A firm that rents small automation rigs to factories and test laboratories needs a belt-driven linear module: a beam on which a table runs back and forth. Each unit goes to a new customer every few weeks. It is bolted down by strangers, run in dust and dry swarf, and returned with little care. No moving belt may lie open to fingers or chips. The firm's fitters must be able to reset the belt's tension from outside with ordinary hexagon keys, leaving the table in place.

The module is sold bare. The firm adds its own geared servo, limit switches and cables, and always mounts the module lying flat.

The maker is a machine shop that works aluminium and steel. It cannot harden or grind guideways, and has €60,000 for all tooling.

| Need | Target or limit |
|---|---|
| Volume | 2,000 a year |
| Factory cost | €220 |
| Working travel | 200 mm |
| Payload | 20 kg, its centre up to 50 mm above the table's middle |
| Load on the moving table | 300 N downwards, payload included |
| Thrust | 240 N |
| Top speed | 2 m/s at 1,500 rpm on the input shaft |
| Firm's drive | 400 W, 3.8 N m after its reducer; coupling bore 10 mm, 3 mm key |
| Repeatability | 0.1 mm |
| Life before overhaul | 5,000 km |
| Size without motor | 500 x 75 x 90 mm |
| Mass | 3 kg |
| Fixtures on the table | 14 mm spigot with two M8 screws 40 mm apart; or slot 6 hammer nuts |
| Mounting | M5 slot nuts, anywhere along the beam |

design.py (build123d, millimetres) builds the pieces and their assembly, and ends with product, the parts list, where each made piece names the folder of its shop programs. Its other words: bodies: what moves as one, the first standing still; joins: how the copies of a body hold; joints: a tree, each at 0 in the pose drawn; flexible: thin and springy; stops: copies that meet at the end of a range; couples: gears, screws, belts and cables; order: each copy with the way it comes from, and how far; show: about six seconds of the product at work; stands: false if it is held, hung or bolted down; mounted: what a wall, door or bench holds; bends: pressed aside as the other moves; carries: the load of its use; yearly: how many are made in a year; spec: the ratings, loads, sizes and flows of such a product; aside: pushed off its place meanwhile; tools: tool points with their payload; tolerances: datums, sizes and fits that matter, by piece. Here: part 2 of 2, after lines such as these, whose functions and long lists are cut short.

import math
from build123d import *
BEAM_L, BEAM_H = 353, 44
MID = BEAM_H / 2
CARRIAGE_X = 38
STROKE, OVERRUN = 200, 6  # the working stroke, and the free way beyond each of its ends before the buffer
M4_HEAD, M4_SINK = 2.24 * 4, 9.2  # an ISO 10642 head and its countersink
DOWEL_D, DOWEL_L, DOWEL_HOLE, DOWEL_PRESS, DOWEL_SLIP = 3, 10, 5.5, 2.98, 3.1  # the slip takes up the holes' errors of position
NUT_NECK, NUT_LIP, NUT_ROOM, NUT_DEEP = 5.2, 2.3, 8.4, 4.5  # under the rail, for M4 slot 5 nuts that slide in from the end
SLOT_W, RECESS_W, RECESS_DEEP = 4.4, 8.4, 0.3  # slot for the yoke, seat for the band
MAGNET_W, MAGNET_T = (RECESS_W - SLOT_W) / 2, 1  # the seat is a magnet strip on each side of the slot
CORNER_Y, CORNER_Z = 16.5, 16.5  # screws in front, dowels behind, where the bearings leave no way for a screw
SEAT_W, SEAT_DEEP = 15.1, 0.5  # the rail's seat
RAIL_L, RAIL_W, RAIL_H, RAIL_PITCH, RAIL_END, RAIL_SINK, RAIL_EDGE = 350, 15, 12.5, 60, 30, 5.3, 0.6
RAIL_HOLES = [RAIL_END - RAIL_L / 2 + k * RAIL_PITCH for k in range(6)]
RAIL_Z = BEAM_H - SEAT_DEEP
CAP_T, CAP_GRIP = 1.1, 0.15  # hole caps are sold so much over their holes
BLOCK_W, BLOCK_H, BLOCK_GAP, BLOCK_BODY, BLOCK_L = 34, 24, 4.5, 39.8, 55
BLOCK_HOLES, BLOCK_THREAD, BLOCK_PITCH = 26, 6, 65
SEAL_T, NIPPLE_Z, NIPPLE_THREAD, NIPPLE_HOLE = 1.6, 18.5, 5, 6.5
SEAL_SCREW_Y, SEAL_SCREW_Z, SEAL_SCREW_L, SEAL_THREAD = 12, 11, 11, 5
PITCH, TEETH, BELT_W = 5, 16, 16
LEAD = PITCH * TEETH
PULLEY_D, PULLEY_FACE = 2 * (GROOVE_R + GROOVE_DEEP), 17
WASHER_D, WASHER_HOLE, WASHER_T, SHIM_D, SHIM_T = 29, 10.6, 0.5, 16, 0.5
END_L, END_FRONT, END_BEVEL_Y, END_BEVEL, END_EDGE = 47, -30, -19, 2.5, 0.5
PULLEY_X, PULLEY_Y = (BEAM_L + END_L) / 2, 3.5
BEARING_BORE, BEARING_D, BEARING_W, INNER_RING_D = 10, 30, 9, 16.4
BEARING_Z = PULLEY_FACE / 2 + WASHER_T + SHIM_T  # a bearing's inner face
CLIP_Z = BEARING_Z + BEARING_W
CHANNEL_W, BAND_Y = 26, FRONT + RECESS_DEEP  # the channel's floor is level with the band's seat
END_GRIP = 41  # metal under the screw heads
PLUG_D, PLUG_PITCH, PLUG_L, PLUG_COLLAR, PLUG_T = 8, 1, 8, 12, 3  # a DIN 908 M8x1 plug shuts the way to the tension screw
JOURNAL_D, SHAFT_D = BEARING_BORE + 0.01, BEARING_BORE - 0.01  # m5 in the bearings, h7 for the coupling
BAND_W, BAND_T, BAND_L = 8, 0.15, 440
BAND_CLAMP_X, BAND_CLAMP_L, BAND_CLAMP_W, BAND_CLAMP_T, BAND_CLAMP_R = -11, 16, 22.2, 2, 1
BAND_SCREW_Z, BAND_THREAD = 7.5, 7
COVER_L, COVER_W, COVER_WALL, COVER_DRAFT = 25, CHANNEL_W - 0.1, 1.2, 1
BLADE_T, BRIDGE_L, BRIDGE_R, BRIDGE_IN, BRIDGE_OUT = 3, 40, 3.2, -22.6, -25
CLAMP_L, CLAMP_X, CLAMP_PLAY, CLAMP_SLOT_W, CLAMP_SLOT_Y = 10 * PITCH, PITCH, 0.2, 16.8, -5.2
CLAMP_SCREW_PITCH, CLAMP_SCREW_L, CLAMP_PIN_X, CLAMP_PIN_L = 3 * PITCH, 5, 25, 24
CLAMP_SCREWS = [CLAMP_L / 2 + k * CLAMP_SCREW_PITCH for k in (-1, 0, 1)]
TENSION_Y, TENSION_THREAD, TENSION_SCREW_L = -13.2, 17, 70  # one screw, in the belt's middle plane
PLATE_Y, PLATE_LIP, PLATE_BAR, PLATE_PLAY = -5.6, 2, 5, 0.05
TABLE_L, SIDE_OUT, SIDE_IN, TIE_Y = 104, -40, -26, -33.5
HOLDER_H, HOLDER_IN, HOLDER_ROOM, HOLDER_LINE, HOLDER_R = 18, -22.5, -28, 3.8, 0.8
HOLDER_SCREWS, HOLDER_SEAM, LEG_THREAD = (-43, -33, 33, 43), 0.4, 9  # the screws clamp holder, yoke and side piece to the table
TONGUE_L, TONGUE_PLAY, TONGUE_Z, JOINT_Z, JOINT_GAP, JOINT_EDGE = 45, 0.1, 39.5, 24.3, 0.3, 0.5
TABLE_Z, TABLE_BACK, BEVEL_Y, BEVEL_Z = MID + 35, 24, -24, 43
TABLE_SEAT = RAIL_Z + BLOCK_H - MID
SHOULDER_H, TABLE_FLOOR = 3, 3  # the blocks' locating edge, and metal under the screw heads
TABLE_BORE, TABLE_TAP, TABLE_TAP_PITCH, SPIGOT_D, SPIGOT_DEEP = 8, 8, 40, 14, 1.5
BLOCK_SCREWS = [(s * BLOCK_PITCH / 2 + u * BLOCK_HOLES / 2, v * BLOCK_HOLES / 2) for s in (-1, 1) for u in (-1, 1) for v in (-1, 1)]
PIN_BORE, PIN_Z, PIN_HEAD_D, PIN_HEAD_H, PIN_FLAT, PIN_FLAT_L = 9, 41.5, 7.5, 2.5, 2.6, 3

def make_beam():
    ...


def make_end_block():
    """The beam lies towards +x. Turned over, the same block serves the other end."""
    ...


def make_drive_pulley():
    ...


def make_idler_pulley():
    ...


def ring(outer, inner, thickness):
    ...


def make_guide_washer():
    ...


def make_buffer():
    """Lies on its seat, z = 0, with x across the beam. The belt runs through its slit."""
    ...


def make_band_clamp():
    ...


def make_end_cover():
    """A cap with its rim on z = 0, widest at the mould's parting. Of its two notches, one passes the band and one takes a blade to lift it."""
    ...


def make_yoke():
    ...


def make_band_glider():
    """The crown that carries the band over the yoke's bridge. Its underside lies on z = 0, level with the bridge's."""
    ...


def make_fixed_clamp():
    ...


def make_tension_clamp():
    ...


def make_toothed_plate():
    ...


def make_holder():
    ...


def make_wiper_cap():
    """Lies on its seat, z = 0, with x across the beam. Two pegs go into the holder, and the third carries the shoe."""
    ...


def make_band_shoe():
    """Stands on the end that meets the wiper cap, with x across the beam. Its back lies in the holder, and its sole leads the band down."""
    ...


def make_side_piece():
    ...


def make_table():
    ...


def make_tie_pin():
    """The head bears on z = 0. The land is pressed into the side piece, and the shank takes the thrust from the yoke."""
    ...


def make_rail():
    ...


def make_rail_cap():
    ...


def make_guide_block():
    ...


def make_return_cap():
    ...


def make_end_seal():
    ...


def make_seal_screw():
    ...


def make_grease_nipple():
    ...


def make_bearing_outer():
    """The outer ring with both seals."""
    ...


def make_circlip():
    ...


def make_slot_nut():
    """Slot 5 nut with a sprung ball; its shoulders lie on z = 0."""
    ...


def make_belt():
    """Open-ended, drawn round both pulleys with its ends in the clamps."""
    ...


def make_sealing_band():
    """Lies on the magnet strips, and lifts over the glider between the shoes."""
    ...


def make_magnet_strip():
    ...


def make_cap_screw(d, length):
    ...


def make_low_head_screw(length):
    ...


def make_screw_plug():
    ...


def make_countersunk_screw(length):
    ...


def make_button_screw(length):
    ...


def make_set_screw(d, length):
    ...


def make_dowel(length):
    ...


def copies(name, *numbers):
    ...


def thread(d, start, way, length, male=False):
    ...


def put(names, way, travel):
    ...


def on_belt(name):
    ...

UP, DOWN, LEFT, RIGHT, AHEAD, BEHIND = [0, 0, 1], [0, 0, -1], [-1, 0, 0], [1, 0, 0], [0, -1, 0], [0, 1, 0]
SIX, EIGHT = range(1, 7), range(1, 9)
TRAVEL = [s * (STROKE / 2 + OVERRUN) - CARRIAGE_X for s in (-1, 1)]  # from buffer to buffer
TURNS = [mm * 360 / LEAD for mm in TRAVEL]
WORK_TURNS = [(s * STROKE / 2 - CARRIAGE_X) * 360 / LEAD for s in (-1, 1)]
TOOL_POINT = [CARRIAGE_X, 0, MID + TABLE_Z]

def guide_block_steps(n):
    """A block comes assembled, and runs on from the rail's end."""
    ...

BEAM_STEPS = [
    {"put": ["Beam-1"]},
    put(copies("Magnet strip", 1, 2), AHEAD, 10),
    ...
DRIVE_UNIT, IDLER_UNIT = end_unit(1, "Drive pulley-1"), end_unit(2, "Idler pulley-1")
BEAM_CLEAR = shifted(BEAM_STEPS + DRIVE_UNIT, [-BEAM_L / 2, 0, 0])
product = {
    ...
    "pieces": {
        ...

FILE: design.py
        "Shim": {"bought": "shim ring 10 x 16 x 0.5, steel, DIN 988", "material": "steel strip, cold rolled", "finish": "steel", "grams": 0.48},
        "Timing belt": {"bought": "timing belt AT5, 16 wide, polyurethane with steel cords, open, 870 long", "material": "TPU", "finish": "#e8e4d8 plastic", "grams": 47, "flexible": True},
        "Sealing band": {"bought": "stainless spring strip 1.4028, hardened, magnetic, 8 x 0.15, cut from the roll", "material": "stainless steel 420",
                         "finish": "stainless steel", "grams": 4.2, "flexible": True},
        "Magnet strip": {"bought": "flexible ferrite magnet strip 2 x 1, self-adhesive, cut from the roll", "material": "rubber", "finish": "black rubber", "grams": 2.6},
        "Slot nut": {"bought": "T-slot nut for profile, slot 5, M4, drop-in with ball, steel", "material": "mild steel", "finish": "zinc steel", "grams": 2.4,
                     "threads": [thread(4, (0, 0, 0.8), DOWN, NUT_DEEP)]},
        "Rail screw": {"bought": "ISO4762 M4x12"},
        "End screw": {"bought": "ISO4762 M4x50"},
        "Table screw, thread lock": {"bought": "low head cap screw DIN 7984 M4x8, A2-70", "material": "stainless steel 304", "finish": "stainless steel", "grams": 1.4,
                                     "threads": [thread(4, (0, 0, 0), DOWN, 8, male=True)]},
        "Holder screw": {"bought": "ISO10642 M4x40", "finish": "stainless steel"},
        "Band screw": {"bought": "ISO7380 M3x8"},
        "Clamp screw, thread lock": {"bought": "ISO4026 M4x5"},
        # The belt's pull holds the clamp against this screw's head. A polyamide patch to DIN 267-28 keeps the setting, and lets it be set again
        "Tension screw, thread lock": {"bought": f"ISO4762 M3x{TENSION_SCREW_L}"},
        "Dowel": {"bought": "ISO2338 3x10"},
        "Clamp dowel": {"bought": "ISO2338 3x24"},
    },
    "bodies": {
        "frame": ["Beam-1"],
        "carriage": ["Table-1", "Side piece-1", "Holder-1", "Yoke-1", "Tie pin-1", "Fixed clamp-1", "Tension clamp-1", "Clamp dowel-1", "Tension screw, thread lock-1", "Band glider-1",
                     *copies("Toothed plate", 1, 2), *copies("Clamp screw, thread lock", *SIX), *copies("Wiper cap", 1, 2), *copies("Band shoe", 1, 2), *copies("Holder screw", 1, 2, 3, 4),
                     *copies("Table screw, thread lock", *EIGHT), *copies("Guide block", 1, 2), *copies("Return cap", 1, 2, 3, 4), *copies("End seal", 1, 2, 3, 4),
                     *copies("Seal screw", *EIGHT), *copies("Grease nipple", 1, 2)],
        # Washers and shims lie loose on the journals, and are only dragged round with the pulleys
        "drive pulley": ["Drive pulley-1", *copies("Guide washer", 1, 2), *copies("Shim", 1, 2), *copies("Bearing inner ring", 1, 2)],
        "idler pulley": ["Idler pulley-1", *copies("Guide washer", 3, 4), *copies("Shim", 3, 4), *copies("Bearing inner ring", 3, 4)],
    },
    "joins": [
        *[[f"Rail cap-{n}", "Rail-1", "press"] for n in SIX],
        *[[f"Dowel-{n}", f"End block-{(n + 1) // 2}", "press"] for n in (1, 2, 3, 4)],
        # The outer rings are a transition fit, and the circlips hold them
        *[[f"Bearing outer ring-{n}", f"End block-{(n + 1) // 2}", "press"] for n in (1, 2, 3, 4)],
        *[[f"Bearing inner ring-{n}", ("Drive pulley-1", "Idler pulley-1")[n > 2], "press"] for n in (1, 2, 3, 4)],
        *[[f"Buffer-{n}", f"End block-{n}", "press"] for n in (1, 2)],
        *[[f"Magnet strip-{n}", "Beam-1", "glue"] for n in (1, 2)],
        *[[f"Magnet strip-{n}", "Sealing band-1", "magnet"] for n in (1, 2)],
        *[[f"End cover-{n}", f"End block-{n}", "snap"] for n in (1, 2)],
        *[[f"Wiper cap-{n}", "Holder-1", "press"] for n in (1, 2)],
        *[[f"Band shoe-{n}", f"Wiper cap-{n}", "press"] for n in (1, 2)],
        ["Band glider-1", "Yoke-1", "press"],
        *[[f"Band clamp-{n}", "Sealing band-1", "clamp"] for n in (1, 2)],
        ["Tie pin-1", "Side piece-1", "press"],
        ["Clamp dowel-1", "Fixed clamp-1", "press"],
        ["Clamp dowel-1", "Yoke-1", "press"],
    ],
    "joints": [
        {"name": "travel", "type": "slide", "on": "frame", "moves": "carriage", "at": [CARRIAGE_X, 0, RAIL_Z + RAIL_H], "axis": RIGHT, "range": TRAVEL},
        {"name": "input", "type": "hinge", "on": "frame", "moves": "drive pulley", "at": [-PULLEY_X, PULLEY_Y, MID], "axis": UP, "range": TURNS},
        {"name": "idler", "type": "hinge", "on": "frame", "moves": "idler pulley", "at": [PULLEY_X, PULLEY_Y, MID], "axis": UP},
    ],
    "stops": [{"joint": "travel", "at": at, "between": ["Yoke-1", f"Buffer-{n}"]} for n, at in enumerate(TRAVEL, 1)],
    "couples": [
        {"follows": "travel", "drive": "input", "ratio": LEAD / 360, "between": ["Toothed plate-1", "Drive pulley-1"], "belt": "Timing belt-1"},
        {"follows": "idler", "drive": "travel", "ratio": 360 / LEAD, "between": ["Idler pulley-1", "Toothed plate-2"], "belt": "Timing belt-1"},
    ],
    "bends": [["Sealing band-1", name] for name in ("Band glider-1", "Yoke-1", *copies("Band shoe", 1, 2), *copies("Wiper cap", 1, 2))],
    # The module is sold with a bare shaft: it has no motor, switch, board or cable.
    "tools": [{"on": "Table-1", "at": TOOL_POINT, "payload_kg": 20}],
    "carries": [{"on": ["Table-1"], "newtons": 300}],
    "stands": False,
    "mounted": ["Beam-1"],
    "order": [
        *BEAM_STEPS,
        # The belt's first end is clamped on the bench, and the slider goes into the beam with the belt trailing.
        {"group": "slider", "steps": [{"put": ["Timing belt-1"]}, on_belt("Fixed clamp-1"),
                                      {**put(["Toothed plate-1"], BEHIND, 15), "aside": {"Fixed clamp-1": [-CLAMP_L - PITCH, 0, 0]}},
                                      put(copies("Clamp screw, thread lock", 1, 2, 3), BEHIND, 10),
                                      put(["Yoke-1"], RIGHT, 120), put(["Clamp dowel-1"], DOWN, 30), put(["Band glider-1"], AHEAD, 20)]},
        put(["@slider"], LEFT, 280),
        # Its free end is wound round the drive pulley, pushed down the return cavity and wound round the idler.
        *DRIVE_UNIT,
        on_belt("@end 1"),
        *IDLER_UNIT,
        on_belt("@end 2"),
        # It is clamped outside the beam, and the clamp is led into the yoke as the idler unit comes up to its seat.
        on_belt("Tension clamp-1"),
        {**put(["Toothed plate-2"], BEHIND, 15), "aside": {**BEAM_CLEAR, "Tension clamp-1": [CLAMP_L + PITCH, 0, 0]}},
        {**put(copies("Clamp screw, thread lock", 4, 5, 6), BEHIND, 10), "aside": BEAM_CLEAR},
        put(copies("End screw", 1, 2), LEFT, 60),
        put(copies("End screw", 3, 4), RIGHT, 60),
        # With the yoke on the idler's buffer, a standard long key reaches the tension screw. It stretches the belt by 0.1 %.
        put(["Tension screw, thread lock-1"], RIGHT, 210),
        put(["Access plug-1"], LEFT, 15),
        put(["Access plug-2"], RIGHT, 15),
        # The band lies loose on its magnets until shoes and wipers have given it its way, and is clamped last, without tension.
        put(["Sealing band-1"], AHEAD, 25),
        guide_block_steps(1),
        guide_block_steps(2),
        {"group": "table", "steps": [{"put": ["Table-1"]}, put(["Side piece-1"], AHEAD, 20), put(["Tie pin-1"], UP, 70)]},
        put(["@table"], UP, 60),
        put(copies("Table screw, thread lock", *EIGHT), UP, 25),
        put(["Holder-1"], DOWN, 35),
        put(copies("Holder screw", 1, 2, 3, 4), DOWN, 50),
        *[{"group": f"wiper {n}", "steps": [{"put": [f"Wiper cap-{n}"]}, put([f"Band shoe-{n}"], way, 10)]} for n, way in ((1, RIGHT), (2, LEFT))],
        put(["@wiper 1"], LEFT, 20),
        put(["@wiper 2"], RIGHT, 20),
        put(copies("Band clamp", 1, 2), AHEAD, 15),
        put(copies("Band screw", 1, 2, 3, 4), AHEAD, 20),
        put(copies("End cover", 1, 2), AHEAD, 15),
    ],
    "show": [
        {"move": {"input": WORK_TURNS[0]}, "seconds": 1.5},
        {"move": {"input": WORK_TURNS[1]}, "seconds": 2},
        {"move": {"input": WORK_TURNS[0] / 2}, "seconds": 1.5},
        {"move": {"input": 0}, "seconds": 1},
    ],
    # On the sizes as drawn, these bands come to J7 in the end block and m5 on the journals.
    "tolerances": {
        "Beam": {"general": "ISO 2768-mK", "features": [
            {"at": [0, SEAT_W / 3, MID - SEAT_DEEP], "place": 0.05},
            *[{"at": [0, s * SEAT_W / 2, MID - SEAT_DEEP / 2], "place": 0.03} for s in (-1, 1)],
            *[{"at": [end * (BEAM_L - DOWEL_HOLE) / 2, CORNER_Y, s * CORNER_Z], "size": "H8", "position": 0.05} for end in (-1, 1) for s in (-1, 1)]]},
        "End block": {"general": "ISO 2768-mK", "features": [
            {"at": [0, PULLEY_Y, CLIP_Z - 1], "size": "H7", "position": 0.05, "ra": 0.8},
            *[{"at": [(END_L - DOWEL_HOLE) / 2, CORNER_Y, s * CORNER_Z], "size": "H7", "position": 0.03} for s in (-1, 1)]]},
        **{name: {"general": "ISO 2768-fH", "features": [{"at": [JOURNAL_D / 2, 0, s * (CLIP_Z - 1)], "size": "js5", "ra": 0.4} for s in (-1, 1)]}
           for name in ("Drive pulley", "Idler pulley")},
        "Table": {"general": "ISO 2768-mK", "features": [
            {"at": [SPIGOT_D / 2, 0, TABLE_Z - SPIGOT_DEEP / 2], "size": "H8", "position": 0.05},
            *[{"at": [s * TONGUE_L / 2, TIE_Y, (JOINT_Z + TONGUE_Z) / 2], "place": 0.02} for s in (-1, 1)]]},
        "Side piece": {"general": "ISO 2768-mK", "features": [
            {"at": [s * (TONGUE_L - TONGUE_PLAY) / 2, TIE_Y, (JOINT_Z + TONGUE_Z) / 2], "place": 0.02} for s in (-1, 1)]},
    },
    "spec": {
        "size": [BEAM_L + 2 * END_L, TABLE_BACK - SIDE_OUT, MID + TABLE_Z],
        "grams": 2600,
        "work": [{"drive": "input", "by": "motor", "out": "travel", "travel": STROKE + 2 * OVERRUN, "newtons": 240, "rated": 3800}],
        "loads": [{"on": "Table-1", "newtons": 300, "way": DOWN, "at": TOOL_POINT}, {"joint": "input", "newton_metres": 3.1}],
        "mates": [["Table-1", "M8"], ["Holder-1", "M5"], ["End block-1", "M4"], ["Beam-1", "M3"]],
        "rpm": 1500,
    },
}

if __name__ == "__main__":
    frame, carriage = Pos(0, 0, MID), Pos(CARRIAGE_X, 0, MID)
    turned_over, turned_round, along_x = Rot(0, 180, 0), Rot(0, 0, 180), Rot(0, 90, 0)
    across = Location(Plane.YZ)
    ends = [frame * Pos(-PULLEY_X, 0, 0), frame * Pos(PULLEY_X, 0, 0) * turned_over]
    outward = Rot(0, -90, 0)
    axles = [frame * Pos(s * PULLEY_X, PULLEY_Y, 0) for s in (-1, 1)]
    seats = [axle * way for axle in axles for way in (turned_over, Location())]
    spun = Rot(0, 0, (CARRIAGE_X + PITCH / 2) * 360 / LEAD)
    blocks = [Pos(CARRIAGE_X + s * BLOCK_PITCH / 2, 0, RAIL_Z) * way for s, way in ((-1, turned_round), (1, Location()))]
    block_ends = [block * way for block in blocks for way in (Location(), turned_round)]
    clamps = [carriage * way * Pos(CLAMP_X, 0, 0) for way in (turned_over, Location())]
    holder_ends = [carriage * way * Pos(TABLE_L / 2, 0, 0) for way in (turned_over, Location())]
    facing_front = Rot(90, 0, 0)

    end_block, buffer, cover, band_clamp = make_end_block(), make_buffer(), make_end_cover(), make_band_clamp()
    washer, shim, circlip = make_guide_washer(), ring(SHIM_D, BEARING_BORE + 0.02, SHIM_T), make_circlip()
    outer_ring, inner_ring = make_bearing_outer(), ring(INNER_RING_D, BEARING_BORE, BEARING_W)
    guide_block, return_cap, end_seal, seal_screw, nipple = make_guide_block(), make_return_cap(), make_end_seal(), make_seal_screw(), make_grease_nipple()
    plate, wiper, nut, dowel = make_toothed_plate(), make_wiper_cap(), make_slot_nut(), make_dowel(DOWEL_L)
    rail_cap, plug, magnet, shoe = make_rail_cap(), make_screw_plug(), make_magnet_strip(), make_band_shoe()
    m4x8, m4x12, m4x50 = make_low_head_screw(8), make_cap_screw(4, 12), make_cap_screw(4, 50)
    countersunk, button, grub = make_countersunk_screw(40), make_button_screw(8), make_set_screw(4, CLAMP_SCREW_L)

    assembly = Compound(children=[
        frame * make_beam(),  # Beam-1
        Pos(0, 0, RAIL_Z) * make_rail(),  # Rail-1
        *[Pos(x, 0, BEAM_H - NUT_LIP) * nut for x in RAIL_HOLES],  # Slot nut
        *[Pos(x, 0, RAIL_Z + RAIL_H - RAIL_SINK) * m4x12 for x in RAIL_HOLES],  # Rail screw
        *[Pos(x, 0, RAIL_Z + RAIL_H - CAP_T) * rail_cap for x in RAIL_HOLES],  # Rail cap
        *[end * end_block for end in ends],  # End block
        *[end * Pos(END_L / 2, 0, 0) * across * buffer for end in ends],  # Buffer
        *[end * Pos((END_L - DOWEL_L) / 2, CORNER_Y, s * CORNER_Z) * along_x * dowel for end in ends for s in (-1, 1)],  # Dowel
        *[end * Pos(END_L / 2 - END_GRIP, -CORNER_Y, s * CORNER_Z) * outward * m4x50 for end in ends for s in (-1, 1)],  # End screw
        *[end * Pos(PLUG_T - END_L / 2, TENSION_Y, 0) * outward * plug for end in ends],  # Access plug
        axles[0] * spun * make_drive_pulley(),  # Drive pulley-1
        axles[1] * spun * make_idler_pulley(),  # Idler pulley-1
        *[seat * Pos(0, 0, PULLEY_FACE / 2) * washer for seat in seats],  # Guide washer
        *[seat * Pos(0, 0, BEARING_Z - SHIM_T) * shim for seat in seats],  # Shim
        *[seat * Pos(0, 0, BEARING_Z) * outer_ring for seat in seats],  # Bearing outer ring
        *[seat * Pos(0, 0, BEARING_Z) * inner_ring for seat in seats],  # Bearing inner ring
        *[seat * Pos(0, 0, CLIP_Z) * circlip for seat in seats],  # Circlip
        frame * Pos(0, PULLEY_Y, 0) * make_belt(),  # Timing belt-1
        *[frame * Pos(0, BAND_Y + MAGNET_T / 2, s * (SLOT_W + MAGNET_W) / 2) * magnet for s in (-1, 1)],  # Magnet strip
        frame * make_sealing_band(),  # Sealing band-1
        *[end * Pos(BAND_CLAMP_X, BAND_Y - BAND_T, 0) * facing_front * band_clamp for end in ends],  # Band clamp
        *[end * Pos(BAND_CLAMP_X, BAND_Y - BAND_T - BAND_CLAMP_T, s * BAND_SCREW_Z) * facing_front * button for end in ends for s in (-1, 1)],  # Band screw
        *[end * Pos((COVER_L - END_L) / 2, BAND_Y, 0) * facing_front * cover for end in ends],  # End cover
        carriage * make_yoke(),  # Yoke-1
        carriage * Pos(0, BRIDGE_IN, 0) * facing_front * make_band_glider(),  # Band glider-1
        clamps[0] * make_fixed_clamp(),  # Fixed clamp-1
        clamps[1] * make_tension_clamp(),  # Tension clamp-1
        *[clamp * plate for clamp in clamps],  # Toothed plate
        *[clamp * Pos(x, PLATE_Y + CLAMP_SCREW_L, 0) * Rot(-90, 0, 0) * grub for clamp in clamps for x in CLAMP_SCREWS],  # Clamp screw, thread lock
        clamps[0] * Pos(CLAMP_PIN_X, TENSION_Y, -CLAMP_PIN_L / 2) * make_dowel(CLAMP_PIN_L),  # Clamp dowel-1
        clamps[1] * Pos(CLAMP_L, TENSION_Y, 0) * along_x * make_cap_screw(3, TENSION_SCREW_L),  # Tension screw, thread lock-1
        carriage * make_holder(),  # Holder-1
        *[end * across * wiper for end in holder_ends],  # Wiper cap
        *[end * turned_over * across * shoe for end in holder_ends],  # Band shoe
        carriage * make_side_piece(),  # Side piece-1
        *[carriage * Pos(x, TIE_Y, (M4_SINK - M4_HEAD - HOLDER_H) / 2) * turned_over * countersunk for x in HOLDER_SCREWS],  # Holder screw
        *[block * guide_block for block in blocks],  # Guide block
        *[place * return_cap for place in block_ends],  # Return cap
        *[place * end_seal for place in block_ends],  # End seal
        *[place * Pos(BLOCK_L / 2, s * SEAL_SCREW_Y, SEAL_SCREW_Z) * along_x * seal_screw for place in block_ends for s in (-1, 1)],  # Seal screw
        *[block * Pos(BLOCK_L / 2, 0, NIPPLE_Z) * along_x * nipple for block in blocks],  # Grease nipple
        carriage * make_table(),  # Table-1
        *[carriage * Pos(x, y, TABLE_SEAT + TABLE_FLOOR) * m4x8 for x, y in BLOCK_SCREWS],  # Table screw, thread lock
        carriage * Pos(0, TIE_Y, PIN_Z) * make_tie_pin(),  # Tie pin-1
    ])
